**Hand-over after the visit: index and sensing set for a toolholder gripper**

The customer runs his own machining cells and repairs them himself. His toolholder gripper has a turning ring that coasts past its tool position. He needs an add-on set that holds the ring at its index and tells the controller it is there. We expect 200 sets a year.

**Ring and drive**
- The ring turns all round, both ways, at up to 90°/s.
- The drive stops within 1.5° of the index and lets go. The ring then drags with 0.5 N m and must come home within 0.25°.
- Hold against 1.5 N m. The drive can spare 7 N m to pull away, even if servicing was skipped.
- The index must be settable anywhere round the ring. The ring is hardened and may not be drilled.

**What it fits**
- Fixed side: flat face that ends 10 mm above its screw line, with the host open above it. Two M8 holes 32.5 mm apart, parallel to the ring's axis. Two 6 H7 dowel holes: one 12 mm below the far screw, one on the screw line 18.3 mm from it.
- The ring's axis lies 62 mm behind that face and 10.3 mm below the screw line. The ring's end face is 14.3 mm beyond the near screw.
- On the end face: a hub of 75.8 mm diameter and an axial rib, 86.1 to 97.9 mm diameter, 8.5 mm high. Beyond the end face the host is open.

**Limits**
- Fixed part: 110 mm along the axis, 80 mm high, 50 mm off the face, free cable excluded.
- 300 g in all, since the gripper travels.
- 24 V DC, PNP input, M8 three-pin cordsets, IP67 for anything electrical. No air at this place.
- Coolant mist and steel chips. Whatever stands out should survive a 150 N knock.
- Holding force adjustable, and worn parts changed, from the front with hand tools. No adjustment may cause a crash.

Our shop does sheet metal, welding, turning, printing and milling. Regular suppliers cover casting, moulding, grinding, heat treatment, wire forming and coating.

## Design

**What the ring asks for**

Three torques set the job: at least 1.5 N m to hold, more than 0.5 N m to draw the ring home from 1.5° out, and less than 7 N m to pull away. The fixed face is 62 mm from the ring's axis, so anything on the ring must stay inside that radius. I put the working surface at 61 mm, which leaves 1 mm of clearance. There, 1.5 N m is 25 N along the surface.

**Holding without air or power**

An air-driven bolt would hold hardest, but there is no air. A magnet needs no supply, but it would collect steel chips in the gap. I choose a sprung plunger that drops into a recess in a block on the ring. It acts radially, through the bracket on the fixed face.

The spring is 1.3 mm stainless wire, 8.6 mm outside, with 6.5 active coils. Its rate is 70,000 × 1.3⁴ / (8 × 7.3³ × 6.5) = 9.9 N/mm. It is 21.7 mm free and 18 mm fitted, so it starts at 37 N and reaches 86 N at the full 5 mm stroke.

**The shape of the recess and ramps**

The recess is a 120° cone, so its sides slope at 30°. The half-ball nose, 7.44 mm across, sinks in 1.1 mm and sits there with 48 N. With no friction at all it holds 48 × tan 30° × 0.061 = 1.7 N m. With grease, a friction angle of 6° raises that to 2.1 N m.

At 1.5° out, the nose rests on the recess's R3 rim, where the slope is 18°. It pulls home with 56 × tan(18° − 6°) × 0.061 = 0.7 N m, enough for the ring's drag.

The ring arrives from both sides, so the crest has a ramp at each end. Each is cut at 35° to the block. Because the crest curves, the nose meets at most 25°, where it presses with 49 N, and climbing takes 49 × tan(25° + 6°) × 0.061 = 1.8 N m. R6 blends lead on to the crest, so the nose meets no edge.

Nose on crest gives a contact pressure of about 2.2 GPa at 59 N. That calls for hard steel on both sides: 100Cr6 at 62 HRC for the plunger, and 16MnCr5 with its track case-hardened to 60 HRC for the block.

**A sleeve that cannot be set too deep**

Holding force is set by how far the nose reaches below the crest. A catalogue spring plunger with a plain thread could do this, but nothing would stop a fitter from screwing its body into the ring's path. I make a sleeve with a stop.

An M12 × 1 spigot runs in the bracket, 1 mm a turn. The outer part is M16 × 2 for a thin lock nut. The end of the M16 is a shoulder that meets the bracket's front face. At that stop the sleeve's end is still 1.8 mm clear of the crest and the nose reaches 2.8 mm below it. The ramp's foot is also 2.8 mm down, but the ball touches on its flank, about 0.3 mm above its tip, so it always lands on the ramp. The normal setting is half a turn back, with 2.3 mm of reach.

The nut at 30 N m pulls about 30 / (0.2 × 0.016) = 9.4 kN through the neck, 10.6 mm outside and 7.5 mm inside: 213 MPa. A 150 N knock on the outer end adds 150 × 31.3 / 87.6 = 54 MPa. The sleeve is therefore 42CrMo4. Electroless nickel protects it and lines the guide.

**Gripping a ring that may not be drilled**

A clamp collar right round the hub would be simple. In steel, from 76 to 122 mm diameter and 16 mm long, it weighs about 0.9 kg, three times the whole allowance. A short ring sector does the same work. Its groove, 6 mm wide, slides over the rib, and two M5 set screws through the outer jaw pinch the rib against the inner one.

At 3 N m each screw presses with about 3 kN. Two screws, two faces and a friction of 0.1 at 46 mm radius hold 55 N m, far above the drive's 7. The 5 mm inner jaw works hardest: 6,000 N × 4 mm on a section 18 × 5 mm is about 320 MPa. The set screws should not be overtightened.

Set screws 12 mm long would end flush with the crest, and one left two turns loose would strike the bracket. Mine are 8 mm long. A 2 mm pin, glued in from the block's back, crosses the edge of each hole and stops the screw after about one turn, still 3 mm below the crest. The 2.5 mm key passes beside the pin.

**Seeing the index in a short, low space**

A square inductive sensor, 8 × 8 mm with 3 mm rated distance, suits the PNP input and the M8 cordsets. With its plug it is 86 mm long. Upright, the fixed part would be 89 mm high; laid outward along the axis, it would end about 174 mm from the bracket's square end. At 45° both limits are kept. Above the bracket the plug reaches 1.6 mm and its guard 3 mm behind the plane of the host's face, where the host is open.

Its target is the steel head of an M6 screw, carried on a 16.5 mm spacer that brings it in front of the sensing face. The gap at the index is 1.6 mm. The spacer is aluminium, which such a sensor detects at roughly 0.4 of its rated distance, or 1.2 mm, so only the head switches it.

**The bracket between them**

The bracket is 6061-T6. In steel it would weigh about 175 g instead of 60 g and take the set past 300 g. Its foot is 12 mm thick, which has room for the spigot's 8.9 mm of engaged thread. The sensor lies in a channel 7.8 mm deep, open to the host, against a slanted wall 2.9 mm thick. Between channel and sleeve thread 3 mm remains. A round boss below the sleeve completes the nut's seat.

**A guard round the plug**

Left bare, the cable plug would not survive the knock: at the end of its grip, 150 N would put 150 × 35.8 / 14.1 = 380 MPa into the sensor's thin brass neck, and more at its lamp windows. A guard of 6061-T6 stands round it, with a 3 mm plate in front and a 2.5 mm wall on each side, and ends 1.7 mm beyond the grip. Two countersunk M4 screws hold it to the bracket's front face.

At the bracket's upper edge the plate is 32 mm wide. A knock on the guard's top corner, 40.5 mm higher, puts 150 × 40.5 / 48 = 127 MPa there. From behind, it puts 150 × 46 / 35 = 197 MPa into the plate at the upper screw. The alloy yields at 240. Guard and screws weigh 22 g. The sensor's lamp can be seen slantwise from above, on the side of the ring's open end, and a spanner still grips 5 of the lock nut's 8 mm.

**Two hundred a year: cut from bar**

No piece justifies a die or mould at this volume. Bracket, guard and block are milled. The bracket's features open to its front or rear face, apart from two cross-drilled sensor holes. Sleeve, plunger, end plug and spacer are turned. The plunger is then hardened and ground, so it has an undercut for the wheel. The spring is coiled by a supplier. The block's pin holes are drilled before the set screws' holes, which cut into them. Screws, dowels, pins, lock nut, sensor and cordset are bought.

**Assembly, timing and repair**

Dowels are pressed into the bracket. Greased plunger, spring and end plug go into the sleeve from its outer end, and the sleeve goes into the bracket. Sensor and plug follow, then the bracket is screwed to the host. The guard goes on after that, since it covers the near mounting screw. On the block, the set screws go in before their pins. The cable is tied to the host within 100 mm; nothing wired turns with the ring.

To time the block, the sleeve stands three turns back from its stop, where the nose clears the crest. The block slides under it, and the sleeve is screwed in until the nose centres the recess. The bracket now hides the set screws, so the sleeve is backed off again and the ring turned away to tighten them. This is awkward, and the block must not be nudged meanwhile: a slip of 0.27 mm at the crest uses up the whole 0.25°. A way to hold the block while the ring turns has still to be designed. Last, the sleeve is screwed to its stop and half a turn back, and the nut is locked.

For repair, a 5 mm key removes the end plug, and spring and plunger come out of the front with the bracket in place.

**Check against the brief**

The model below has no second sensor, and no way to change the block or the sensor from the front. Its release waits for the customer's answers on the signal and on access, and for the points left open here.

- Hold 1.5 N m: met at the normal setting, 1.7 N m without friction. One turn lighter it falls to 1.3 N m without friction, so that setting is only for rings that need less.
- Pull away under 7 N m: about 2.6 N m greased and 5.5 N m dry, both estimates that include friction in the sleeve's guide; to be tested.
- Home from 1.5°: met on paper when greased, 0.7 against 0.5 N m. Dry, it centres only over about the last degree. Grease at every service is a condition, yet services get skipped. So this stays open: a wider recess, whose 30° cone still meets the nose at 1.5° out, must be worked out before release.
- Within 0.25°: guide play allows about 0.03 mm at the nose, or 0.03°; to be tested on the ring.
- 90°/s, both ways: met. The nose needs under 1 ms to drop and has about 40 ms.
- Index anywhere, no drilling: met. The block clamps on the rib at any angle and holds 55 N m against the drive's 7.
- Fit on the host: met, with M8 holes 32.5 mm apart, dowels 12 and 18.3 mm from the far screw, a 76 mm seat over the 75.8 mm hub and a groove from 86 to 98 mm diameter for the rib.
- Signal: 24 V PNP, M8 three-pin. The sensor may see the head a few degrees early, so the signal alone does not prove that the nose is seated; to be tested. Can the customer's controller work with that? If not, a second sensor must watch the plunger, at about 21 g plus its holder and one more cable. Its place is still to be found: the steel sleeve hides the plunger, and the 7.4 mm free in front is less than the sensor's 8 mm.
- IP67: met by sensor and plug. The plunger has no seal and relies on grease and cleaning. That this keeps out coolant mist and chips isn't shown: a wiper at the sleeve's mouth must be worked out, then tried with chips.
- Room: met without a second sensor, at 98.6 mm long, 72.2 mm high and 42.6 mm off the face (45.1 mm while fitting), against 110, 80 and 50.
- Mass: met without a second sensor, about 269 g by estimate; to be weighed again with one. Of the 31 g still free that sensor takes 21 g, which leaves 10 g for its holder.
- 150 N knock: met by the sleeve, with 213 + 54 = 267 MPa in its neck against 750 for 42CrMo4, quenched and tempered, and by the flag screw, where tightening gives 4,200 / 20.1 = 209 MPa and the knock about 55 MPa more, against 640. Met at the cable plug by its guard, with 127 MPa from the front and about 200 MPa from behind, against 240.
- Adjustment and repair from the front: met for the holding force, spring and plunger. Missed for the block, which comes off the ring's open end, and for the sensor, whose screws sit in the slanted edge. The rib lets a block off only endways, so we ask the customer: will access from the open end do for these two?
- No crash from any adjustment: met by the sleeve with its stop, and by the block's set screws, which their pins keep 3 mm below the crest. The set screws also get thread locker and must be checked before the ring turns under power.
- Wear: contact pressure on the recess's rim is estimated at 3 GPa, close to first yield at about 3.2. This is the thinnest margin and needs a life test.

design.py (build123d, millimetres) builds the pieces and their assembly, and ends with product, the parts list, where each made piece names the folder of its shop programs. Its other words: bodies: what moves as one, the first standing still; joins: how the copies of a body hold; joints: a tree, each at 0 in the pose drawn; after: joints that move first; holds_by: the pair that keeps a setting, or hand, or load; stops: copies that meet at the end of a range; followers: pushed along until they touch; springs: their two ends; cables: drawn only; order: each copy with the way it comes from, and how far; show: about six seconds of the product at work; stands: false if it is held, hung or bolted down; mounted: what a wall, door or bench holds; comes_out: pulls right out; hosted: borne by the machine named in part_of; part_of: the larger machine; carries: the load of its use; yearly: how many are made in a year; spec: the ratings, loads, sizes and flows of such a product.

FILE: design.py
"""Index and sensing set of a toolholder gripper system.

A cam block is clamped to a turning ring of the host. At the index, the sprung plunger of the fixed
bracket drops into the block's recess, and the sensor sees the steel head of the block's flag screw.
"""
from math import acos, cos, degrees, radians, sin, sqrt, tan

from build123d import *


# Bracket: X from the square end, Y from the front face, Z from the lower edge
BAR_L, BAR_H, BAR_T = 95.6, 27, 12.5
FOOT_T = 12  # all below the channel: this face seats on the host, and the block's crest clears it by 1
CORNER = 2
SLANT, SLANT_X = 45, 77.8  # the head's slope, and where it leaves the top
TIP_CUT = 6.4
BOLT_XS, BOLT_Z = (8, 40.5), 19
BOLT_HOLE, SINK_D, SINK_DEPTH = 9, 14, 6.2
DOWELS = ((8, 7), (26.3, BOLT_Z))
DOWEL_D, DOWEL_L, DOWEL_HOLE = 6, 28, 5.98  # ISO 8735, pressed in
PULLER_D, PULLER_DEPTH = 4, 6  # M4
SLEEVE_X, SLEEVE_Z = 67.8, 8.7
BOSS_R, BOSS_BLEND = 11.5, 6.5  # completes the nut's seat, behind the nut
WALL, CHANNEL_W, CHANNEL_DEPTH = 2.9, 8.1, 7.8
LAND = 0.35  # on the two feather edges where the channel runs out
M3_HOLE = 3.4
LEAD_IN = 0.3  # chamfer where a piece enters

# Guard round the plug: its foot and screws in the bracket's X and Z, the rest along the sensor
GUARD_T, GUARD_WALL, GUARD_W, GUARD_DEPTH = 3, 2.5, 17, 15  # 1.1 clear of the plug's nut on each side
GUARD_FROM, GUARD_WALL_FROM, GUARD_TO = 44, 54, 88  # the walls start behind the sensor's lamp
GUARD_FOOT = ((29.5, 2), (39, 2), (60, 23), (62, 32), (40, 54), (29.5, 27))  # clear of the lock nut as it turns
GUARD_SCREWS = ((34, 6.5), (52, 21.5))
GUARD_D, GUARD_L, GUARD_HOLE, GUARD_HEAD, GUARD_KEY = 4, 12, 4.5, 8, 2.5  # M4, countersunk

# Sleeve and what it holds: Z from the outer end
SLEEVE_D, SLEEVE_PITCH, SLEEVE_CHAMFER = 16, 2, 1.25  # M16
THREAD_DEPTH, THREAD_ROOT, THREAD_ANGLE = 0.55, 0.25, 60  # ISO 68-1 profile: depth and root in pitches
SLEEVE_OUT = 30.3  # as set: half a turn back from its stop
SLEEVE_L = 41  # at the stop its inner end stays 1.8 clear of the block's crest
SPIGOT_D, SPIGOT_PITCH, SPIGOT_CHAMFER = 12, 1, 0.8
SPIGOT_RELIEF_D, SPIGOT_RELIEF_W = 10.6, 1.5  # the nut draws this neck with 210 MPa
SHOULDER_D = 14  # the end of the M16, inside the nut, is the stop: it meets the bracket's front face
SET_IN, SET_BACK = 0.5, 1  # the detent works over this much forward (to the stop) and back
FLATS_L, FLATS_TURN = 8, 15
FLATS_AF = 13
CAP_D, CAP_LAND, CAP_EDGE = 12, 0.3, 0.2
CAP_L, CAP_THREAD, CAP_PITCH, CAP_TAPPED = 8, 10, 1, 10  # M10 x 1 under a 90 degree head
CAP_RELIEF_D, CAP_RELIEF_W, CAP_CHAMFER = 8.4, 1.5, 0.8
KEY_AF, KEY_PLAY, KEY_DEPTH, KEY_PILOT_DEPTH = 5, 0.04, 3, 4  # for a 5 mm hexagon key
CHAMBER_D, GUIDE_D, STROKE = 9, 7.5, 5
SPRING_D, SPRING_WIRE, SPRING_COILS = 8.6, 1.3, 6.5  # 9.9 N/mm in stainless wire: 37 N out, 86 N in
SPRING_FREE, SPRING_FITTED = 21.7, 18
NOSE_D, COLLAR_D, COLLAR_L, STEM_D = 7.44, 8.8, 1.5, 5  # 0.04 of play in the plated guide
NOSE_OUT = 4.6  # with the sleeve at its stop it reaches 2.8 below the crest; the ramps take 3
ROOT_R, UNDERCUT = 0.5, 0.3  # inside corners of hardened pieces
CAP_HEAD = (CAP_D - CAP_THREAD) / 2
SHOULDER_Z = SLEEVE_OUT - SET_IN
STEP_Z = CAP_L + SPRING_FITTED + COLLAR_L
STEM_L = SPRING_FITTED - STROKE  # meets the end plug before the spring closes
PLUNGER_L = SLEEVE_L + NOSE_OUT - CAP_L - STROKE
NUT_AF, NUT_H, NUT_BEVEL, NUT_SINK, NUT_TURN = 24, 8, 35, 0.65, 45  # ISO 4035 M16

# Block: X from the face that carries the spacer, Z outward from the ring's axis
RING_Y = 74  # the ring's axis, level with the sleeve
BLOCK_TURN = 33.5  # from upright, away from the bracket
SEAT_R, GROOVE_R0, GROOVE_R1, CREST_R = 38, 43, 49, 61  # for the host's hub of 75.8 and rib of 86.1 to 97.9
RIM_W, HUB_PROUD, GROOVE_DEPTH = 16, 1, 8
FLANK, FLANK_APEX, CREST_CORNER = 15, 6, 1.5
TRACK = 4  # the plunger runs this far behind the face
RAMP, RAMP_Y, RAMP_RUNOUT = 35, 8, 3
RECESS_D, RECESS_ANGLE = 7.5, 120  # across its blend
RAMP_BLEND, RECESS_BLEND = 6, 3  # the nose meets no edge: 3 GPa at most, on 60 HRC
SET_D, SET_Y = 5, 7.5
SET_L = 8  # ends 4 below the crest
STOP_D, STOP_L = 2, 6  # pin across the edge of each set screw's hole
STOP_Y, STOP_Z = 4.9, 58.4  # the screw can back off one turn, and its key passes
SET_X = -RIM_W + GROOVE_DEPTH / 2
FLAG_Y, FLAG_Z = -5.5, 54.7
FLAG_D, FLAG_PITCH, FLAG_L, FLAG_TAPPED = 6, 1, 22, 7  # M6
FLAG_DRILL, FLAG_DRILLED = 5, 8.5  # flat-bottomed and blind: 1 of steel stays before the set screw's thread
SPACER_D, SPACER_L = 10, 16.5
SPACER_BORE = 6.2  # centres it on its screw
DRILL_POINT = 118

# Sensor and its plug: Z along the axis from the sensor's tip, Y toward the host
SENSOR_W, SENSOR_SQUARE, SENSOR_CONE, SENSOR_NECK, SENSOR_L = 8, 47, 50.5, 54, 58
SENSOR_OUT = 5.2  # beyond the bracket's tip
SENSOR_HOLES, SENSOR_HOLE_Y, M3_D = (10, 30), 1, 3
M3_L = 10
NECK_D, WINDOW_D = 6.5, 2.4
M8_D, M8_BORE = 8, 5.4  # M8 x 1 connector, three pins, IEC 61076-2-104
PINS = ((-1.7, 0), (1.7, 0), (0, 1.7))
PIN_D, PIN_FROM, PIN_TO = 1, 48, 57.5
FACE_AT, FACE_D, FACE_T = 5, 6, 0.5  # sensing face
CORE_H, COIL_D0, COIL_D1, COIL_H = 3.3, 2.4, 4.8, 2.3
ROOM_W, ROOM_Y0, ROOM_Y1, ROOM_FROM, INSERT_FROM = 6, -3.4, -1, 2, 49
BOARD_T, BOARD_TO = 0.6, 46.5
BOARD_PARTS = ((15, 4, 1, 4), (22, 3, 1.4, 3), (27, 2, 0.8, 1.2), (35, 3, 1, 1.4), (44, 1.6, 0.8, 0.8))  # place and sizes
SEAL_D, SEAL_CORD, SEAL_GAP, PLUG_COLLAR = 5, 1, 0.8, 0.8
RING_NUT_D, RING_NUT_AF, KNURL_TO, RING_NUT_TO, KNURLS = 9.8, 9, 58, 60.5, 30
GRIP = ((6, 62), (9, 62.6), (9.2, 66), (9.2, 74), (8.4, 78.5), (7.3, 82), (7, 86.3))  # diameter, place
RIB_FROM, RIB_L, RIB_PITCH, RIBS, RIB_H, RIB_W, PLUG_TURN = 64, 1.9, 2.45, 7, 0.3, 3, 55
CABLE_D, CABLE_FROM, CABLE_TO, CONTACT_D, CONTACT_TO = 4.2, 72, 90.8, 1.5, 63

# Bought screws
MOUNT_D, MOUNT_L, MOUNT_PITCH = 8, 20, 1.25
MOUNT_HEAD = (13, 5, 6.75)  # diameter, height, key: low head, T40
FLAG_HEAD = (10, 6, 5.6)  # ISO 14579, T30
M3_HEAD = (5.5, 3, 2.5)  # ISO 4762

BASE_Z = NUT_AF / sqrt(3) * sin(radians(NUT_TURN + 60)) - SLEEVE_Z  # the nut's corner is the lowest point
CHANNEL_Y = BAR_T - CHANNEL_DEPTH
SENSOR_AXIS = Vector(-cos(radians(SLANT)), 0, sin(radians(SLANT)))
SLANT_NORMAL = Vector(sin(radians(SLANT)), 0, cos(radians(SLANT)))
SLANT_TOP = Vector(SLANT_X, CHANNEL_Y + SENSOR_W / 2, BAR_H)
SLANT_L = (SLANT_TOP - Vector(BAR_L, 0, TIP_CUT)).dot(SENSOR_AXIS)
SENSOR_PLANE = Plane(SLANT_TOP - SENSOR_AXIS * (SLANT_L + SENSOR_OUT) - SLANT_NORMAL * (WALL + SENSOR_W / 2),
                     x_dir=SLANT_NORMAL, z_dir=SENSOR_AXIS)
CHANNEL_FROM, CHANNEL_TO = SENSOR_OUT, SENSOR_OUT + SLANT_L + WALL / tan(radians(SLANT))
RAMP_R = RAMP_Y * sin(radians(RAMP)) + sqrt(CREST_R**2 - RAMP_Y**2) * cos(radians(RAMP))  # the ramp's plane from the ring's axis
BLEND_ARC = degrees(acos((RAMP_R - RAMP_BLEND) / (CREST_R - RAMP_BLEND)))  # from the ramp to the crest
BLEND_CENTRE = Vector(0, 0, CREST_R - RAMP_BLEND).rotate(Axis.X, BLEND_ARC - RAMP)
RECESS_SLOPE = 90 - RECESS_ANGLE / 2
RECESS_R = RECESS_D / 2 - RECESS_BLEND * tan(radians(RECESS_SLOPE / 2))  # of the cone before it is blended
RECESS_DEPTH = RECESS_R * tan(radians(RECESS_SLOPE))
ON_BASE = (Align.CENTER, Align.CENTER, Align.MIN)
HANGING = (Align.CENTER, Align.CENTER, Align.MAX)


def point_length(d):
    """Height of a drill's cone."""
    return d / 2 / tan(radians(DRILL_POINT / 2))


def bracket_outline():
    """The bracket's front view, in X and Z."""
    slant_z = BAR_H - (BAR_L - SLANT_X) * tan(radians(SLANT))
    with BuildSketch() as outline:
        Polygon((CORNER, 0), (BAR_L - TIP_CUT, 0), (BAR_L, TIP_CUT), (BAR_L, slant_z), (SLANT_X, BAR_H),
                (CORNER, BAR_H), (0, BAR_H - CORNER), (0, CORNER), align=None)
        with Locations((SLEEVE_X, SLEEVE_Z)):
            Circle(BOSS_R)
        fillet([v for v in outline.vertices() if abs(v.Y) < 0.01 and abs(v.X - SLEEVE_X) < BOSS_R], BOSS_BLEND)
    return outline.sketch


def make_bracket():
    outline = bracket_outline()
    with BuildPart() as bracket:
        extrude(Plane.XZ * outline, amount=BAR_T, dir=(0, 1, 0))
        with Locations(SENSOR_PLANE), Locations((0, FOOT_T - SLANT_TOP.Y, 0)):
            Box(BAR_L, BAR_T, BAR_L, align=(Align.MAX, Align.MIN, Align.MIN), mode=Mode.SUBTRACT)
        # Two M8 screws and two dowels into the host
        with Locations(Plane.XZ), Locations(*[(x, BOLT_Z) for x in BOLT_XS]):
            CounterBoreHole(BOLT_HOLE / 2, SINK_D / 2, SINK_DEPTH)
        with Locations(Plane.XZ.offset(-FOOT_T)), Locations(*[Location((x, z, 0), (180, 0, 0)) for x, z in DOWELS]):
            CounterSinkHole(DOWEL_HOLE / 2, DOWEL_HOLE / 2 + LEAD_IN, counter_sink_angle=90)
        # M12 x 1 for the sleeve's spigot
        with Locations(Plane.XZ), Locations((SLEEVE_X, SLEEVE_Z)):
            CounterSinkHole(SPIGOT_D / 2, SPIGOT_D / 2 + LEAD_IN, counter_sink_angle=90)
        # Two M4 for the guard
        with Locations(Plane.XZ), Locations(*GUARD_SCREWS):
            CounterSinkHole(GUARD_D / 2, GUARD_D / 2 + LEAD_IN, counter_sink_angle=90)
        # Channel for an 8 x 8 sensor, open to the host, and its two screw holes
        with Locations(SENSOR_PLANE), Locations((SENSOR_W / 2, -SENSOR_W / 2, 0)):
            Box(CHANNEL_W, BAR_T, SENSOR_L, align=(Align.MAX, Align.MIN, Align.MIN), mode=Mode.SUBTRACT)
        with Locations(SENSOR_PLANE), Locations((SENSOR_W / 2, -SENSOR_W / 2, CHANNEL_TO), (SENSOR_W / 2 - CHANNEL_W, -SENSOR_W / 2, CHANNEL_FROM)):
            Box(WALL, BAR_T, 2 * LAND, align=(Align.CENTER, Align.MIN, Align.CENTER), mode=Mode.SUBTRACT)
        with Locations(SENSOR_PLANE), Locations(*sensor_screw_seats()):
            Cylinder(M3_HOLE / 2, WALL + 1, align=HANGING, mode=Mode.SUBTRACT)
    return bracket.part


def make_guard():
    """A plate on the bracket's front face, with a wall on each side of the plug"""
    with BuildPart() as guard:
        with BuildSketch(Plane.XZ):
            Polygon(*GUARD_FOOT, align=None)
        extrude(amount=GUARD_T)
        with Locations(SENSOR_PLANE), Locations((0, -SLANT_TOP.Y, GUARD_FROM)):
            Box(GUARD_W, GUARD_T, GUARD_TO - GUARD_FROM, align=(Align.CENTER, Align.MAX, Align.MIN))
        with Locations(SENSOR_PLANE), Locations(*[(side * (GUARD_W - GUARD_WALL) / 2, -SLANT_TOP.Y, GUARD_WALL_FROM) for side in (-1, 1)]):
            Box(GUARD_WALL, GUARD_DEPTH, GUARD_TO - GUARD_WALL_FROM, align=(Align.CENTER, Align.MIN, Align.MIN))
        with Locations(Plane.XZ.offset(GUARD_T)), Locations(*GUARD_SCREWS):
            CounterSinkHole(GUARD_HOLE / 2, GUARD_HEAD / 2, counter_sink_angle=90)
    return guard.part


def sensor_screw_seats():
    return [Location((SENSOR_W / 2 + WALL, SENSOR_HOLE_Y, z), (0, 90, 0)) for z in SENSOR_HOLES]


def thread_turn(d, pitch):
    """One turn of the groove of a coarse thread."""
    root, out, flat = d / 2 - THREAD_DEPTH * pitch, d / 2 + 0.05 * pitch, THREAD_ROOT * pitch / 2
    half = flat + (out - root) * tan(radians(THREAD_ANGLE / 2))
    with BuildPart() as turn:
        with BuildLine() as path:
            Helix(pitch, pitch, root)
        with BuildSketch(Plane.XZ):
            Polygon((root, -flat), (out, -half), (out, half), (root, flat), align=None)
        sweep(path=path.line, is_frenet=True)
    return turn.part


def make_sleeve():
    """Longer than a catalogue M16 spring plunger, with spanner flats outside and a stop shoulder before its spigot."""
    r, c, groove = SLEEVE_D / 2, SLEEVE_CHAMFER, thread_turn(SLEEVE_D, SLEEVE_PITCH)
    spigot, neck, neck_to = SPIGOT_D / 2, SPIGOT_RELIEF_D / 2, SHOULDER_Z + SPIGOT_RELIEF_W
    with BuildPart() as sleeve:
        with BuildSketch(Plane.XZ):
            Polygon((CAP_D / 2, 0), (r - c, 0), (r, c), (r, SHOULDER_Z - r + SHOULDER_D / 2), (SHOULDER_D / 2, SHOULDER_Z),
                    (neck, SHOULDER_Z), (neck, neck_to), (spigot, neck_to),
                    (spigot, SLEEVE_L - SPIGOT_CHAMFER), (spigot - SPIGOT_CHAMFER, SLEEVE_L),
                    (GUIDE_D / 2 + LEAD_IN, SLEEVE_L), (GUIDE_D / 2, SLEEVE_L - LEAD_IN), (GUIDE_D / 2, STEP_Z),
                    (CHAMBER_D / 2, STEP_Z), (CHAMBER_D / 2, CAP_TAPPED), (CAP_THREAD / 2, CAP_TAPPED),
                    (CAP_THREAD / 2, CAP_HEAD), align=None)
        revolve(axis=Axis.Z)
        for k in range(-1, round(SHOULDER_Z / SLEEVE_PITCH) + 1):
            with Locations((0, 0, k * SLEEVE_PITCH)):
                add(groove, mode=Mode.SUBTRACT)
        with PolarLocations(FLATS_AF / 2, 2):
            Box(r, SLEEVE_D, FLATS_L, align=(Align.MIN, Align.CENTER, Align.MIN), mode=Mode.SUBTRACT)
    return sleeve.part


def make_end_plug():
    r, c, neck = CAP_THREAD / 2, CAP_CHAMFER, CAP_HEAD + CAP_RELIEF_W
    with BuildPart() as plug:
        with BuildSketch(Plane.XZ):
            Polygon((KEY_AF / 2 + LEAD_IN, -CAP_LAND), (CAP_D / 2, -CAP_LAND), (CAP_D / 2, 0), (r, CAP_HEAD),
                    (CAP_RELIEF_D / 2, CAP_HEAD), (CAP_RELIEF_D / 2, neck), (r, neck), (r, CAP_L - c), (r - c, CAP_L),
                    (0, CAP_L), (0, KEY_PILOT_DEPTH + point_length(KEY_AF)), (KEY_AF / 2, KEY_PILOT_DEPTH),
                    (KEY_AF / 2, LEAD_IN - CAP_LAND), align=None)
        revolve(axis=Axis.Z)
        fillet(plug.edges().group_by(Axis.Z)[0].sort_by(SortBy.RADIUS)[-1], CAP_EDGE)
        with BuildSketch(Plane.XY.offset(-CAP_LAND)):
            RegularPolygon((KEY_AF + KEY_PLAY) / 2, 6, major_radius=False)
        extrude(amount=KEY_DEPTH, mode=Mode.SUBTRACT)
    return plug.part


def make_plunger():
    """Stem, collar and a half-ball nose"""
    r, shoulder = NOSE_D / 2, STEM_L + COLLAR_L
    with BuildPart() as plunger:
        with BuildSketch(Plane.XZ):
            with BuildLine():
                Polyline((0, PLUNGER_L), (0, 0), (STEM_D / 2 - LEAD_IN, 0), (STEM_D / 2, LEAD_IN), (STEM_D / 2, STEM_L),
                         (COLLAR_D / 2, STEM_L), (COLLAR_D / 2, shoulder), (r, shoulder), (r, PLUNGER_L - r))
                CenterArc((0, PLUNGER_L - r), r, 0, 90)
            make_face()
        revolve(axis=Axis.Z)
        fillet(plunger.edges().filter_by(GeomType.CIRCLE).filter_by_position(Axis.Z, STEM_L, STEM_L).sort_by(SortBy.RADIUS)[0], ROOT_R)
        # Run-out for the grinding wheel
        with BuildSketch(Plane.XZ):
            with Locations((r - UNDERCUT + COLLAR_D / 2, shoulder + ROOT_R)):
                SlotOverall(COLLAR_D, 2 * ROOT_R)
        revolve(axis=Axis.Z, mode=Mode.SUBTRACT)
    return plunger.part


def make_spring():
    """Seated between the end plug and the plunger's collar"""
    with BuildPart() as spring:
        with BuildSketch():
            Circle(SPRING_D / 2)
            Circle(SPRING_D / 2 - SPRING_WIRE, mode=Mode.SUBTRACT)
        extrude(amount=SPRING_FITTED)
    return spring.part


def block_outline():
    """The block's end view, in Y and Z: a ring sector with its two outer corners cut."""
    half = (2 * CREST_R - FLANK_APEX) * tan(radians(FLANK))
    with BuildSketch() as outline:
        Circle(CREST_R)
        Circle(SEAT_R, mode=Mode.SUBTRACT)
        Polygon((0, FLANK_APEX), (half, 2 * CREST_R), (-half, 2 * CREST_R), align=None, mode=Mode.INTERSECT)
        chamfer(outline.vertices().sort_by(Axis.Y)[-2:], CREST_CORNER)
    return outline.sketch


def ramp_cut():
    """What the cutter takes on its way up one ramp and over the blend."""
    normal = Vector(0, 0, 1).rotate(Axis.X, -RAMP)
    with BuildPart() as cut:
        with BuildSketch(Plane(BLEND_CENTRE, x_dir=(1, 0, 0), z_dir=normal.rotate(Axis.X, 90))) as section:
            with Locations((0, RAMP_BLEND + RIM_W / 2)):
                RectangleRounded(2 * (2 * TRACK + RAMP_RUNOUT), RIM_W, RAMP_RUNOUT)
        extrude(amount=-RIM_W)
        revolve(section.sketch, Axis(BLEND_CENTRE, (1, 0, 0)), BLEND_ARC)
    return cut.part


def make_block():
    outline, ramp = block_outline(), ramp_cut()
    with BuildPart() as block:
        extrude(Plane.YZ.offset(HUB_PROUD) * outline, amount=RIM_W + 2 * HUB_PROUD, dir=(-1, 0, 0))
        # Groove for the ring's rib; the rim is narrower than the hub at both ends
        back, floor, out = -RIM_W - HUB_PROUD, GROOVE_DEPTH - RIM_W, CREST_R + 1
        with BuildSketch(Plane.XZ) as cuts:
            Polygon((back, GROOVE_R0), (floor, GROOVE_R0), (floor, GROOVE_R1), (-RIM_W, GROOVE_R1), (-RIM_W, out),
                    (back, out), align=None)
            Polygon((0, GROOVE_R1), (HUB_PROUD, GROOVE_R1), (HUB_PROUD, out), (0, out), align=None)
            fillet(cuts.vertices().filter_by_position(Axis.X, floor, floor), ROOT_R)
        revolve(axis=Axis.X, mode=Mode.SUBTRACT)
        # A ramp at each end of the plunger's track, blended into the crest
        add([ramp, mirror(ramp, Plane.XZ, mode=Mode.PRIVATE)], mode=Mode.SUBTRACT)
        # Recess for the plunger's nose, with a blended rim
        with Locations((-TRACK, 0, CREST_R)):
            Cone(0, RECESS_R, RECESS_DEPTH, align=HANGING, mode=Mode.SUBTRACT)
        fillet(block.edges(Select.LAST).filter_by(GeomType.BSPLINE), RECESS_BLEND)
        # Two M5 through the outer jaw
        with Locations(*[(SET_X, side * SET_Y, CREST_R) for side in (1, -1)]):
            Cylinder(SET_D / 2, CREST_R - GROOVE_R1 + 2, align=HANGING, mode=Mode.SUBTRACT)
        # A stop pin across each of them, from the back
        with Locations(*[Location((-RIM_W, side * STOP_Y, STOP_Z), (0, 90, 0)) for side in (1, -1)]):
            Cylinder(STOP_D / 2, STOP_L, align=ON_BASE, mode=Mode.SUBTRACT)
        # M6 for the flag screw
        with Locations(Plane.YZ), Locations((FLAG_Y, FLAG_Z)):
            CounterSinkHole(FLAG_D / 2, FLAG_D / 2 + LEAD_IN, FLAG_TAPPED, counter_sink_angle=90)
            Cylinder(FLAG_DRILL / 2, FLAG_DRILLED, align=HANGING, mode=Mode.SUBTRACT)
    return block.part


def make_spacer():
    with BuildPart() as spacer:
        Cylinder(SPACER_D / 2, SPACER_L, align=ON_BASE)
        Hole(SPACER_BORE / 2)
        chamfer(spacer.edges().filter_by(GeomType.CIRCLE).group_by(SortBy.RADIUS)[0], LEAD_IN)
    return spacer.part


def cap_screw(d, length, head_d, head_h, key, lobes=False):
    """A socket head screw; its origin is under the head, and the shank points down."""
    with BuildPart() as screw:
        Cylinder(head_d / 2, head_h, align=ON_BASE)
        fillet(screw.edges().sort_by(Axis.Z)[-1], 0.05 * head_d)
        Cylinder(d / 2, length, align=HANGING)
        chamfer(screw.edges().sort_by(Axis.Z)[0], 0.1 * d)
        with BuildSketch(Plane.XY.offset(head_h)) as socket:
            if lobes:
                Circle(key / 2)
                with PolarLocations(0.55 * key, 6, 30):
                    Circle(0.19 * key, mode=Mode.SUBTRACT)
                fillet(socket.vertices(), 0.06 * key)
            else:
                RegularPolygon(key / 2, 6, major_radius=False)
        extrude(amount=-0.55 * head_h, mode=Mode.SUBTRACT)
        if lobes:  # the socket's mouth is countersunk
            with Locations((0, 0, head_h)):
                Cone(0, 0.52 * key, 0.3 * key, align=HANGING, mode=Mode.SUBTRACT)
    return screw.part


def make_mounting_screw():
    """Its thread is drawn where it stands out of the bracket, and is plain within"""
    blank, groove = cap_screw(MOUNT_D, MOUNT_L, *MOUNT_HEAD, lobes=True), thread_turn(MOUNT_D, MOUNT_PITCH)
    with BuildPart() as screw:
        add(blank)
        for k in range(round((FOOT_T - SINK_DEPTH) / MOUNT_PITCH) + 1, round(MOUNT_L / MOUNT_PITCH) + 2):
            with Locations((0, 0, -k * MOUNT_PITCH)):
                add(groove, mode=Mode.SUBTRACT)
    return screw.part


def make_sensor_screw():
    return cap_screw(M3_D, M3_L, *M3_HEAD)


def make_flag_screw():
    return cap_screw(FLAG_D, FLAG_L, *FLAG_HEAD, lobes=True)


def make_set_screw():
    with BuildPart() as screw:
        Cylinder(SET_D / 2, SET_L, align=HANGING)
        chamfer(screw.edges().sort_by(Axis.Z)[0], 0.6)
        chamfer(screw.edges().sort_by(Axis.Z)[-1], LEAD_IN)
        with BuildSketch():
            RegularPolygon(SET_D / 4, 6, major_radius=False)
        extrude(amount=-3, mode=Mode.SUBTRACT)
    return screw.part


def make_stop_pin():
    with BuildPart() as pin:
        Cylinder(STOP_D / 2, STOP_L, align=ON_BASE)
        chamfer(pin.edges().filter_by(GeomType.CIRCLE), 0.2)
    return pin.part


def make_guard_screw():
    """Countersunk; its origin is on the head's face, and the shank points down"""
    with BuildPart() as screw:
        Cylinder(GUARD_D / 2, GUARD_L, align=HANGING)
        chamfer(screw.edges().sort_by(Axis.Z)[0], 0.1 * GUARD_D)
        Cone(GUARD_D / 2, GUARD_HEAD / 2, (GUARD_HEAD - GUARD_D) / 2, align=HANGING)
        with BuildSketch():
            RegularPolygon(GUARD_KEY / 2, 6, major_radius=False)
        extrude(amount=-1.5, mode=Mode.SUBTRACT)
    return screw.part


def make_dowel():
    with BuildPart() as dowel:
        Cylinder(DOWEL_D / 2, DOWEL_L, align=HANGING)
        chamfer(dowel.edges().sort_by(Axis.Z)[0], 0.6)
        chamfer(dowel.edges().sort_by(Axis.Z)[-1], 0.2)
        CounterSinkHole(PULLER_D / 2, PULLER_D / 2 + LEAD_IN, PULLER_DEPTH, counter_sink_angle=90)
    return dowel.part


def make_lock_nut():
    bore, face, corner = SLEEVE_D / 2, NUT_AF / 2 - 0.1, NUT_AF / sqrt(3)
    bevel = (corner + 0.1 - face) * tan(radians(NUT_BEVEL))
    with BuildPart() as nut:
        with BuildSketch():
            RegularPolygon(corner, 6)
        extrude(amount=NUT_H)
        with BuildSketch(Plane.XZ):
            Polygon((bore, NUT_SINK), (bore + NUT_SINK, 0), (face, 0), (corner + 0.1, bevel), (corner + 0.1, NUT_H - bevel),
                    (face, NUT_H), (bore + NUT_SINK, NUT_H), (bore, NUT_H - NUT_SINK), align=None)
        revolve(axis=Axis.Z, mode=Mode.INTERSECT)
    return nut.part


FACE_PLANE = Plane((0, SENSOR_W / 2, FACE_AT), x_dir=(1, 0, 0), z_dir=(0, -1, 0))  # looks into the sensor
INSERT_TO = SENSOR_NECK - 0.5


def make_sensor_case():
    corner = SENSOR_W / sqrt(2) + 0.05
    with BuildPart() as case:
        Box(SENSOR_W, SENSOR_W, SENSOR_L, align=ON_BASE)
        with BuildSketch(Plane.XZ):
            Polygon((0, 0), (corner, 0), (corner, SENSOR_SQUARE), (NECK_D / 2, SENSOR_CONE), (NECK_D / 2, SENSOR_NECK),
                    (0, SENSOR_NECK), align=None)
        revolve(axis=Axis.Z, mode=Mode.INTERSECT)
        with Locations((0, 0, SENSOR_NECK)):
            Cylinder(M8_D / 2, SENSOR_L - SENSOR_NECK, align=ON_BASE)
        with Locations(*[Location((0, SENSOR_HOLE_Y, z), (0, 90, 0)) for z in SENSOR_HOLES]):
            Cylinder(M3_D / 2, SENSOR_W, mode=Mode.SUBTRACT)
        # Four windows for the lamp
        with Locations((0, 0, (SENSOR_CONE + SENSOR_NECK) / 2)), PolarLocations(M8_BORE / 2, 4, 45):
            Cylinder(WINDOW_D / 2, WINDOW_D, rotation=(0, 90, 0), mode=Mode.SUBTRACT)
        # Rooms for the connector, the board and the coil
        with Locations((0, 0, BOARD_TO)):
            Cylinder(M8_BORE / 2, SENSOR_L, align=ON_BASE, mode=Mode.SUBTRACT)
        with Locations((0, ROOM_Y0, ROOM_FROM)):
            Box(ROOM_W, ROOM_Y1 - ROOM_Y0, SENSOR_SQUARE - ROOM_FROM, align=(Align.CENTER, Align.MIN, Align.MIN),
                mode=Mode.SUBTRACT)
        with Locations(FACE_PLANE):
            Cylinder(FACE_D / 2, FACE_T + CORE_H, align=ON_BASE, mode=Mode.SUBTRACT)
            Cylinder(COIL_D1 / 2, SENSOR_W / 2 - ROOM_Y1, align=ON_BASE, mode=Mode.SUBTRACT)
    return case.part


def make_sensor_face():
    with BuildPart() as face:
        with Locations(FACE_PLANE):
            Cylinder(FACE_D / 2, FACE_T, align=ON_BASE)
    return face.part


def make_sensor_core():
    """Half a ferrite pot, open toward the face, with two holes for the coil's leads"""
    with BuildPart() as core:
        with Locations(FACE_PLANE.offset(FACE_T)):
            Cylinder(FACE_D / 2, CORE_H, align=ON_BASE)
            with GridLocations((COIL_D0 + COIL_D1) / 2, 0, 2, 1):
                Cylinder(0.4, CORE_H, align=ON_BASE, mode=Mode.SUBTRACT)
        with BuildSketch(FACE_PLANE.offset(FACE_T)):
            Circle(COIL_D1 / 2)
            Circle(COIL_D0 / 2, mode=Mode.SUBTRACT)
        extrude(amount=COIL_H, mode=Mode.SUBTRACT)
    return core.part


def make_sensor_coil():
    with BuildPart() as coil:
        with BuildSketch(FACE_PLANE.offset(FACE_T)):
            Circle(COIL_D1 / 2)
            Circle(COIL_D0 / 2, mode=Mode.SUBTRACT)
        extrude(amount=COIL_H)
    return coil.part


def make_sensor_board():
    """Oscillator chip, trimmer, capacitor, output transistor and lamp on a strip"""
    underside = ROOM_Y0 + BOARD_T
    with BuildPart() as board:
        with Locations((0, ROOM_Y0, ROOM_FROM)):
            Box(ROOM_W, BOARD_T, BOARD_TO - ROOM_FROM, align=(Align.CENTER, Align.MIN, Align.MIN))
        for z, wide, high, long in BOARD_PARTS:
            with Locations((0, underside, z)):
                Box(wide, high, long, align=(Align.CENTER, Align.MIN, Align.CENTER))
    return board.part


def make_sensor_insert():
    with BuildPart() as insert:
        with BuildSketch(Plane.XY.offset(INSERT_FROM)):
            Circle(M8_BORE / 2)
            with Locations(*PINS):
                Circle(PIN_D / 2, mode=Mode.SUBTRACT)
        extrude(amount=INSERT_TO - INSERT_FROM)
    return insert.part


def make_sensor_pin():
    with BuildPart() as pin:
        with Locations((0, 0, PIN_FROM)):
            Cylinder(PIN_D / 2, PIN_TO - PIN_FROM, align=ON_BASE)
        chamfer(pin.edges().sort_by(Axis.Z)[-1], LEAD_IN)
    return pin.part


def grip_face(grow):
    """Half the section of the plug's moulded grip."""
    with BuildSketch() as section:
        with BuildLine():
            rows = [(d / 2 + grow, z) for d, z in GRIP]
            Polyline(rows[-1], (0, rows[-1][1]), (0, rows[0][1]), rows[0], rows[1])
            Spline(*rows[1:])
        make_face()
    return section.sketch


def make_plug_body():
    collar = SENSOR_L + SEAL_GAP
    grip, ribs = Plane.XZ * grip_face(0), Plane.XZ * grip_face(RIB_H)
    with BuildPart() as body:
        # Grip with a row of ribs on each side
        with Locations(*[Location((0, 0, RIB_FROM + k * RIB_PITCH), (0, 0, PLUG_TURN)) for k in range(RIBS)]):
            Box(2 * RING_NUT_D, RIB_W, RIB_L, align=ON_BASE)
        revolve(ribs, axis=Axis.Z, mode=Mode.INTERSECT)
        revolve(grip, axis=Axis.Z)
        # Nose, collar and neck
        with BuildSketch(Plane.XZ):
            Polygon((0, SENSOR_NECK), (SEAL_D / 2, SENSOR_NECK), (SEAL_D / 2, collar), (M8_D / 2 - 0.2, collar),
                    (M8_D / 2 - 0.2, collar + PLUG_COLLAR), (GRIP[0][0] / 2, collar + PLUG_COLLAR),
                    (GRIP[0][0] / 2, GRIP[0][1]), (0, GRIP[0][1]), align=None)
        revolve(axis=Axis.Z)
        # Contacts, cores and cable lie in the moulding
        with Locations(*[(x, y, SENSOR_NECK) for x, y in PINS]):
            Cylinder(CONTACT_D / 2, CONTACT_TO - SENSOR_NECK, align=ON_BASE, mode=Mode.SUBTRACT)
        with Locations((0, 0, CONTACT_TO)):
            Cylinder(M8_BORE / 2, CABLE_FROM - CONTACT_TO, align=ON_BASE, mode=Mode.SUBTRACT)
            Cylinder(CABLE_D / 2, CABLE_TO - CONTACT_TO, align=ON_BASE, mode=Mode.SUBTRACT)
    return body.part


def make_plug_contact():
    with BuildPart() as contact:
        with Locations((0, 0, SENSOR_NECK)):
            Cylinder(CONTACT_D / 2, CONTACT_TO - SENSOR_NECK, align=ON_BASE)
            Cylinder(PIN_D / 2, SENSOR_L - SENSOR_NECK, align=ON_BASE, mode=Mode.SUBTRACT)
    return contact.part


def make_plug_nut():
    flange = SENSOR_L + SEAL_GAP + PLUG_COLLAR
    with BuildPart() as nut:
        with BuildSketch(Plane.XY.offset(SENSOR_NECK)):
            Circle(RING_NUT_D / 2)
            with PolarLocations(RING_NUT_D / 2, KNURLS):
                Rectangle(0.4, 0.4, rotation=45, mode=Mode.SUBTRACT)
        extrude(amount=KNURL_TO - SENSOR_NECK)
        with BuildSketch(Plane.XY.offset(KNURL_TO)):
            RegularPolygon(RING_NUT_AF / 2, 6, major_radius=False, rotation=PLUG_TURN - 90)
            Circle(RING_NUT_D / 2, mode=Mode.INTERSECT)
        extrude(amount=RING_NUT_TO - KNURL_TO)
        with Locations((0, 0, SENSOR_NECK)):
            Cylinder(M8_D / 2, flange - SENSOR_NECK, align=ON_BASE, mode=Mode.SUBTRACT)
            Cylinder(GRIP[0][0] / 2 + 0.1, RING_NUT_TO - SENSOR_NECK, align=ON_BASE, mode=Mode.SUBTRACT)
    return nut.part


def make_plug_seal():
    with BuildPart() as seal:
        with Locations((0, 0, SENSOR_L + SEAL_GAP / 2)):
            Torus((SEAL_D + SEAL_CORD) / 2, SEAL_CORD / 2)
    return seal.part


def facing_front(x, y, z, turn=0):
    """A place on the bracket whose Z looks out of the front face."""
    return Pos(x, y, BASE_Z + z) * Rot(90, 0, 0) * Rot(0, 0, turn)


def in_sleeve(z, turn=0):
    """A place on the sleeve's axis whose Z looks at the host."""
    return Pos(SLEEVE_X, z - SLEEVE_OUT, BASE_Z + SLEEVE_Z) * Rot(-90, 0, 0) * Rot(0, 0, -turn)


SENSOR = Pos(0, 0, BASE_Z) * SENSOR_PLANE.location
BLOCK = Pos(SLEEVE_X + TRACK, RING_Y, BASE_Z + SLEEVE_Z) * Rot(-BLOCK_TURN, 0, 0)
FLAG = BLOCK * Pos(0, FLAG_Y, FLAG_Z) * Rot(0, 90, 0)
SET_TOP = sqrt(GROOVE_R1**2 - SET_Y**2) + SET_L  # the tips press the host's rib against the inner jaw

if __name__ == "__main__":
    dowel, mounting_screw, sensor_screw = make_dowel(), make_mounting_screw(), make_sensor_screw()
    set_screw, sensor_pin, plug_contact = make_set_screw(), make_sensor_pin(), make_plug_contact()
    guard_screw, stop_pin = make_guard_screw(), make_stop_pin()
    assembly = Compound(children=[
        Location((0, 0, BASE_Z)) * make_bracket(),  # Bracket-1
        *[facing_front(x, 0, z) * dowel for x, z in DOWELS],  # Dowel
        *[facing_front(x, SINK_DEPTH, BOLT_Z, NUT_TURN) * mounting_screw for x in BOLT_XS],  # Mounting screw
        in_sleeve(0, FLATS_TURN) * make_sleeve(),  # Sleeve-1
        in_sleeve(0, NUT_TURN) * make_end_plug(),  # End plug-1
        in_sleeve(CAP_L) * make_spring(),  # Spring-1
        in_sleeve(CAP_L + STROKE) * make_plunger(),  # Plunger-1
        facing_front(SLEEVE_X, 0, SLEEVE_Z, NUT_TURN) * make_lock_nut(),  # Lock nut-1
        SENSOR * make_sensor_case(),  # Sensor case-1
        SENSOR * make_sensor_face(),  # Sensor face-1
        SENSOR * make_sensor_core(),  # Sensor core-1
        SENSOR * make_sensor_coil(),  # Sensor coil-1
        SENSOR * make_sensor_board(),  # Sensor board-1
        SENSOR * make_sensor_insert(),  # Sensor insert-1
        *[SENSOR * Pos(x, y) * sensor_pin for x, y in PINS],  # Sensor pin
        *[SENSOR * seat * Rot(0, 0, 30) * sensor_screw for seat in sensor_screw_seats()],  # Sensor screw
        SENSOR * make_plug_body(),  # Plug body-1
        SENSOR * make_plug_nut(),  # Plug nut-1
        SENSOR * make_plug_seal(),  # Plug seal-1
        *[SENSOR * Pos(x, y) * plug_contact for x, y in PINS],  # Plug contact
        Location((0, 0, BASE_Z)) * make_guard(),  # Guard-1
        *[facing_front(x, -GUARD_T, z) * guard_screw for x, z in GUARD_SCREWS],  # Guard screw
        BLOCK * make_block(),  # Block-1
        *[BLOCK * Pos(SET_X, side * SET_Y, SET_TOP) * set_screw for side in (-1, 1)],  # Set screw
        *[BLOCK * Pos(-RIM_W, side * STOP_Y, STOP_Z) * Rot(0, 90, 0) * stop_pin for side in (-1, 1)],  # Stop pin
        FLAG * make_spacer(),  # Spacer-1
        FLAG * Pos(0, 0, SPACER_L) * make_flag_screw(),  # Flag screw-1
    ])


def on_sensor(x, y, z, way=(0, 0, 1)):
    """A cable's point and direction, given in the sensor's own axes."""
    at = (SENSOR * Pos(x, y, z)).position
    return ["frame", list(at), list((SENSOR * Pos(x, y, z) * Pos(*way)).position - at)]


def thread(male, d, pitch, start, end):
    return {"male": male, "d": d, "pitch": pitch, "from": list(start), "to": list(end)}


PROXIMITY = "inductive proximity sensor 8x8, 3 mm, PNP NO, 10-30 V 200 mA, IP67, M8 3-pin"
CORDSET = "M8 3-pin straight plug with moulded PUR cable 3x0.25, 60 V 3 A, IP67"
SENSOR_COPIES = [f"Sensor {part}-1" for part in ("case", "face", "core", "coil", "board", "insert")] + [f"Sensor pin-{k}" for k in (1, 2, 3)]
PLUG_COPIES = ["Plug body-1", "Plug nut-1", "Plug seal-1"] + [f"Plug contact-{k}" for k in (1, 2, 3)]
SLEEVE_AT = list(in_sleeve(SLEEVE_OUT).position)
SET_STOP, SET_LIGHT = 360 * SET_IN / SPIGOT_PITCH, -360 * SET_BACK / SPIGOT_PITCH
SLEEVE_OFF = 360 * (SLEEVE_L - SLEEVE_OUT + 1) / SPIGOT_PITCH  # until it leaves the bracket
NUT_LOOSE = -360
NUT_OFF = 360 * (SLEEVE_OUT + 1) / SLEEVE_PITCH  # until it leaves the sleeve
INDEX = 90 + BLOCK_TURN  # the recess faces the plunger
FRONT, REAR = [0, -1, 0], [0, 1, 0]
BOARD_TOP = ROOM_Y0 + BOARD_T

product = {
    "name": "Toolholder gripper system: index and sensing set",
    "yearly": 200,
    "part_of": "toolholder gripper system",
    "stands": False,
    "mounted": ["Bracket-1", "Mounting screw-1", "Mounting screw-2"],
    "pieces": {
        "Bracket": {"folder": "bracket", "material": "aluminium 6061-T6", "finish": "#aaa8af anodised aluminium",
                    "threads": [thread(False, SPIGOT_D, SPIGOT_PITCH, (SLEEVE_X, 0, SLEEVE_Z), (SLEEVE_X, FOOT_T, SLEEVE_Z))]},
        "Sleeve": {"folder": "sleeve", "material": "alloy steel 42CrMo4", "finish": "#857b60 nickel",
                   "threads": [thread(True, SLEEVE_D, SLEEVE_PITCH, (0, 0, 0), (0, 0, SHOULDER_Z)),
                               thread(True, SPIGOT_D, SPIGOT_PITCH, (0, 0, SHOULDER_Z + SPIGOT_RELIEF_W), (0, 0, SLEEVE_L)),
                               thread(False, CAP_THREAD, CAP_PITCH, (0, 0, CAP_HEAD), (0, 0, CAP_TAPPED))]},
        "End plug": {"folder": "end_plug", "material": "free-cutting steel 11SMnPb30", "finish": "#808a82 zinc steel",
                     "threads": [thread(True, CAP_THREAD, CAP_PITCH, (0, 0, CAP_HEAD + CAP_RELIEF_W), (0, 0, CAP_L))]},
        "Plunger": {"folder": "plunger", "material": "bearing steel 100Cr6", "finish": "blackened steel"},
        "Spring": {"folder": "spring", "material": "stainless steel 304", "finish": "stainless steel"},
        "Block": {"folder": "block", "material": "case-hardening steel 16MnCr5", "finish": "#595959 blackened steel"},
        "Spacer": {"folder": "spacer", "material": "aluminium 6061-T6", "finish": "#b7b8bc anodised aluminium"},
        "Guard": {"folder": "guard", "material": "aluminium 6061-T6", "finish": "#aaa8af anodised aluminium"},
        "Guard screw": {"bought": f"ISO10642 M{GUARD_D}x{GUARD_L}", "finish": "stainless steel"},
        "Lock nut": {"bought": "ISO4035 M16", "finish": "zinc steel"},
        "Dowel": {"bought": "ISO8735 6x28 dowel pin with M4 puller thread", "material": "hardened steel", "finish": "steel", "grams": 5.6},
        "Mounting screw": {"bought": "low head cap screw M8x20, six-lobe, 8.8", "material": "steel", "finish": "#777777 zinc steel", "grams": 12,
                           "hosted": True, "threads": [thread(True, MOUNT_D, MOUNT_PITCH, (0, 0, 0), (0, 0, -MOUNT_L))]},
        "Sensor screw": {"bought": f"ISO4762 M{M3_D}x{M3_L}", "finish": "stainless steel"},
        "Flag screw": {"bought": f"cap screw M{FLAG_D}x{FLAG_L}, six-lobe, 8.8", "material": "steel", "finish": "zinc steel", "grams": 8,
                       "threads": [thread(True, FLAG_D, FLAG_PITCH, (0, 0, 0), (0, 0, -FLAG_L))]},
        "Set screw": {"bought": f"ISO4026 M{SET_D}x{SET_L}", "finish": "steel"},
        "Stop pin": {"bought": f"ISO8734 {STOP_D}x{STOP_L} dowel pin", "material": "hardened steel", "finish": "steel", "grams": 0.15},
        "Sensor case": {"bought": PROXIMITY, "material": "brass", "finish": "#b4b4b4 nickel", "grams": 16,
                        "threads": [thread(False, M3_D, 0.5, (SENSOR_W / 2, SENSOR_HOLE_Y, z), (-SENSOR_W / 2, SENSOR_HOLE_Y, z)) for z in SENSOR_HOLES]
                        + [thread(True, M8_D, 1, (0, 0, SENSOR_NECK), (0, 0, SENSOR_L))]},
        "Sensor face": {"bought": PROXIMITY, "material": "PBT", "finish": "black plastic", "grams": 0.02},
        "Sensor core": {"bought": PROXIMITY, "material": "ferrite", "finish": "dark grey plastic", "grams": 0.3},
        "Sensor coil": {"bought": PROXIMITY, "material": "copper", "finish": "copper", "grams": 0.2},
        "Sensor board": {"bought": PROXIMITY, "material": "FR4", "finish": "green plastic", "grams": 0.4},
        "Sensor insert": {"bought": PROXIMITY, "material": "PA12", "finish": "clear", "grams": 0.1},
        "Sensor pin": {"bought": PROXIMITY, "material": "brass", "finish": "gold", "grams": 0.06},
        "Plug body": {"bought": CORDSET, "material": "PUR", "finish": "#3a3a3a plastic", "grams": 2},
        "Plug nut": {"bought": CORDSET, "material": "brass", "finish": "nickel", "grams": 1.4,
                     "threads": [thread(False, M8_D, 1, (0, 0, SENSOR_NECK), (0, 0, SENSOR_L + SEAL_GAP))]},
        "Plug seal": {"bought": CORDSET, "material": "rubber FKM", "finish": "black rubber", "grams": 0.03},
        "Plug contact": {"bought": CORDSET, "material": "brass", "finish": "gold", "grams": 0.1},
    },
    "bodies": {
        "frame": ["Bracket-1"],
        "sleeve": ["Sleeve-1", "End plug-1", "Spring-1"],
        "nut": ["Lock nut-1"],
        "plunger": ["Plunger-1"],
        "block": ["Block-1", "Set screw-1", "Set screw-2", "Stop pin-1", "Stop pin-2", "Spacer-1", "Flag screw-1"],
    },
    "joins": [
        ["Dowel-1", "Bracket-1", "press"], ["Dowel-2", "Bracket-1", "press"],
        # Anaerobic locker in the thread, of a grade that can be undone, so that the plunger can be cleaned and greased;
        # the set, sensor, guard and mounting screws get it too
        ["End plug-1", "Sleeve-1", "glue"], ["Flag screw-1", "Block-1", "glue"],
        # Retaining compound
        ["Stop pin-1", "Block-1", "glue"], ["Stop pin-2", "Block-1", "glue"],
    ],
    "joints": [
        # The set screws clamp the block to the host's ring, whose bearing this is; the ring is left out
        {"name": "index", "type": "hinge", "on": "frame", "moves": "block", "at": list(BLOCK.position), "axis": [1, 0, 0], "hosted": True},
        # The shoulder stops it forward, so that no setting brings the sleeve into the block's path or the nose under a ramp.
        # Over the first 1.5 turns back the seated nose presses with 53 to 38 N; at 3 turns it clears the crest; then it screws out.
        {"name": "setting", "type": "screw", "on": "frame", "moves": "sleeve", "at": SLEEVE_AT, "axis": REAR, "pitch": SPIGOT_PITCH,
         "range": [-SLEEVE_OFF, SET_STOP], "after": {"lock": NUT_LOOSE}, "holds_by": ["Lock nut-1", "Bracket-1"], "comes_out": True},
        {"name": "lock", "type": "screw", "on": "sleeve", "moves": "nut", "at": SLEEVE_AT, "axis": REAR, "pitch": SLEEVE_PITCH,
         "range": [-NUT_OFF, 0], "holds_by": ["Lock nut-1", "Bracket-1"], "comes_out": True},
        {"name": "plunger", "type": "slide", "on": "sleeve", "moves": "plunger", "at": SLEEVE_AT, "axis": REAR, "range": [-STROKE, 0]},
    ],
    "stops": [
        {"joint": "plunger", "at": 0, "between": ["Plunger-1", "Sleeve-1"]},
        {"joint": "plunger", "at": -STROKE, "between": ["Plunger-1", "End plug-1"]},
        {"joint": "setting", "at": SET_STOP, "between": ["Sleeve-1", "Bracket-1"]},
        {"joint": "lock", "at": 0, "between": ["Lock nut-1", "Bracket-1"]},
    ],
    "carries": [{"on": ["Sleeve-1"], "newtons": 85, "way": FRONT}],
    # Guide, nose, ramps and recess run in lithium EP grease, NLGI 2; the track is greased again at each service of the host.
    "followers": [{"joint": "plunger", "between": ["Plunger-1", "Block-1"], "toward": 1}],
    "springs": [{"copy": "Spring-1", "from": ["sleeve", list(in_sleeve(CAP_L).position)],
                 "to": ["plunger", list(in_sleeve(CAP_L + SPRING_FITTED).position)]}],
    # One rail: 24 V DC, fused in the host's controller, 10 mA idle and 200 mA of load at most.
    # The one cable reaches the sensor: pin 1 brown +24 V, pin 3 blue 0 V, pin 4 black to a digital input.
    # It is tied to the host within 100 of the plug and runs on to the controller; only its stub is here
    # At the index the flag screw's head stands 1.6 from the sensing face; 2.1 is assured on so small a target.
    # The ring's motor, brake, guard and stop circuit are the host's.
    "cables": [
        {"d": CABLE_D, "finish": "#3a3a3a rubber", "through": [on_sensor(0, 0, CABLE_FROM), on_sensor(0, 0, CABLE_TO)]},
        *[{"d": 1.1, "finish": f"{colour} plastic", "through": [on_sensor(x, y, CONTACT_TO), on_sensor(x / 2, y / 2, CABLE_FROM)]}
          for (x, y), colour in zip(PINS, ("brown", "blue", "black"))],  # the cable's cores
        *[{"d": 0.3, "finish": "copper", "through": [on_sensor(x, BOARD_TOP, BOARD_TO - 1, (0, 1, 1)), on_sensor(x, y, PIN_FROM)]}
          for x, y in PINS],  # board to pins
        *[{"d": 0.2, "finish": "copper", "through": [on_sensor(x, SENSOR_W / 2 - FACE_T - COIL_H, FACE_AT, FRONT), on_sensor(x, BOARD_TOP, FACE_AT, FRONT)]}
          for x in (-(COIL_D0 + COIL_D1) / 4, (COIL_D0 + COIL_D1) / 4)],  # coil to board
    ],
    "order": [
        {"put": ["Bracket-1"]},
        {"put": ["Dowel-1", "Dowel-2"], "from": REAR, "travel": 15},
        {"group": "spring plunger", "steps": [
            {"put": ["Sleeve-1"]},
            {"put": ["Plunger-1"], "from": FRONT, "travel": 50},
            {"put": ["Spring-1"], "from": FRONT, "travel": 35},
            {"put": ["End plug-1"], "from": FRONT, "travel": 15}]},
        {"put": ["@spring plunger"], "from": FRONT, "travel": 20},
        {"put": ["Lock nut-1"], "from": FRONT, "travel": 35},
        {"put": SENSOR_COPIES, "from": list(SENSOR_AXIS), "travel": 50},
        {"put": ["Sensor screw-1", "Sensor screw-2"], "from": list(SLANT_NORMAL), "travel": 15},
        {"put": PLUG_COPIES, "from": list(SENSOR_AXIS), "travel": 10},
        {"put": ["Mounting screw-1", "Mounting screw-2"], "from": FRONT, "travel": 30},
        {"put": ["Guard-1"], "from": FRONT, "travel": 20},
        {"put": ["Guard screw-1", "Guard screw-2"], "from": FRONT, "travel": 15},
        {"group": "cam", "steps": [
            {"put": ["Block-1"]},
            {"put": ["Spacer-1"], "from": [1, 0, 0], "travel": 10},
            {"put": ["Flag screw-1"], "from": [1, 0, 0], "travel": 30},
            {"put": ["Set screw-1", "Set screw-2"], "from": [0, sin(radians(BLOCK_TURN)), cos(radians(BLOCK_TURN))], "travel": 15},
            {"put": ["Stop pin-1", "Stop pin-2"], "from": [-1, 0, 0], "travel": 10}]},
        # The block is timed with the sleeve three turns back from its stop, where it slides freely under the nose;
        # screwed in, the nose then centres it. The sleeve is locked last, half a turn back from its stop.
        {"put": ["@cam"], "from": [1, 0, 0], "travel": 30},
    ],
    "show": [
        {"move": {"lock": NUT_LOOSE}, "seconds": 0.4},
        {"move": {"setting": SET_LIGHT}, "seconds": 0.4},
        {"move": {"setting": SET_STOP}, "seconds": 0.5},
        {"move": {"setting": 0}, "seconds": 0.3},
        {"move": {"lock": 0}, "seconds": 0.4},
        {"move": {"index": INDEX - 20}, "seconds": 1},
        {"move": {"index": INDEX}, "seconds": 1.2},
        {"move": {"index": INDEX}, "seconds": 0.6},
        {"move": {"index": INDEX + 20}, "seconds": 0.8},
        {"move": {"index": 360}, "seconds": 1.4},
    ],
    "spec": {
        "grams": 269,
        "volts": 24,
        "ip": 67,  # of the sensor and its plug; the plunger runs in grease without a seal, as catalogue plungers do
        "loads": [{"on": "Plunger-1", "newtons": 85, "way": FRONT},
                  {"on": "Sleeve-1", "newtons": 150, "way": [0, 0, -1]}, {"on": "Flag screw-1", "newtons": 150, "way": [0, 0, -1]},
                  {"on": "Guard-1", "newtons": 150, "way": REAR}],  # a knock
        "mates": [["Bracket-1", f"holes {BOLT_XS[1] - BOLT_XS[0]}"]],
    },
}
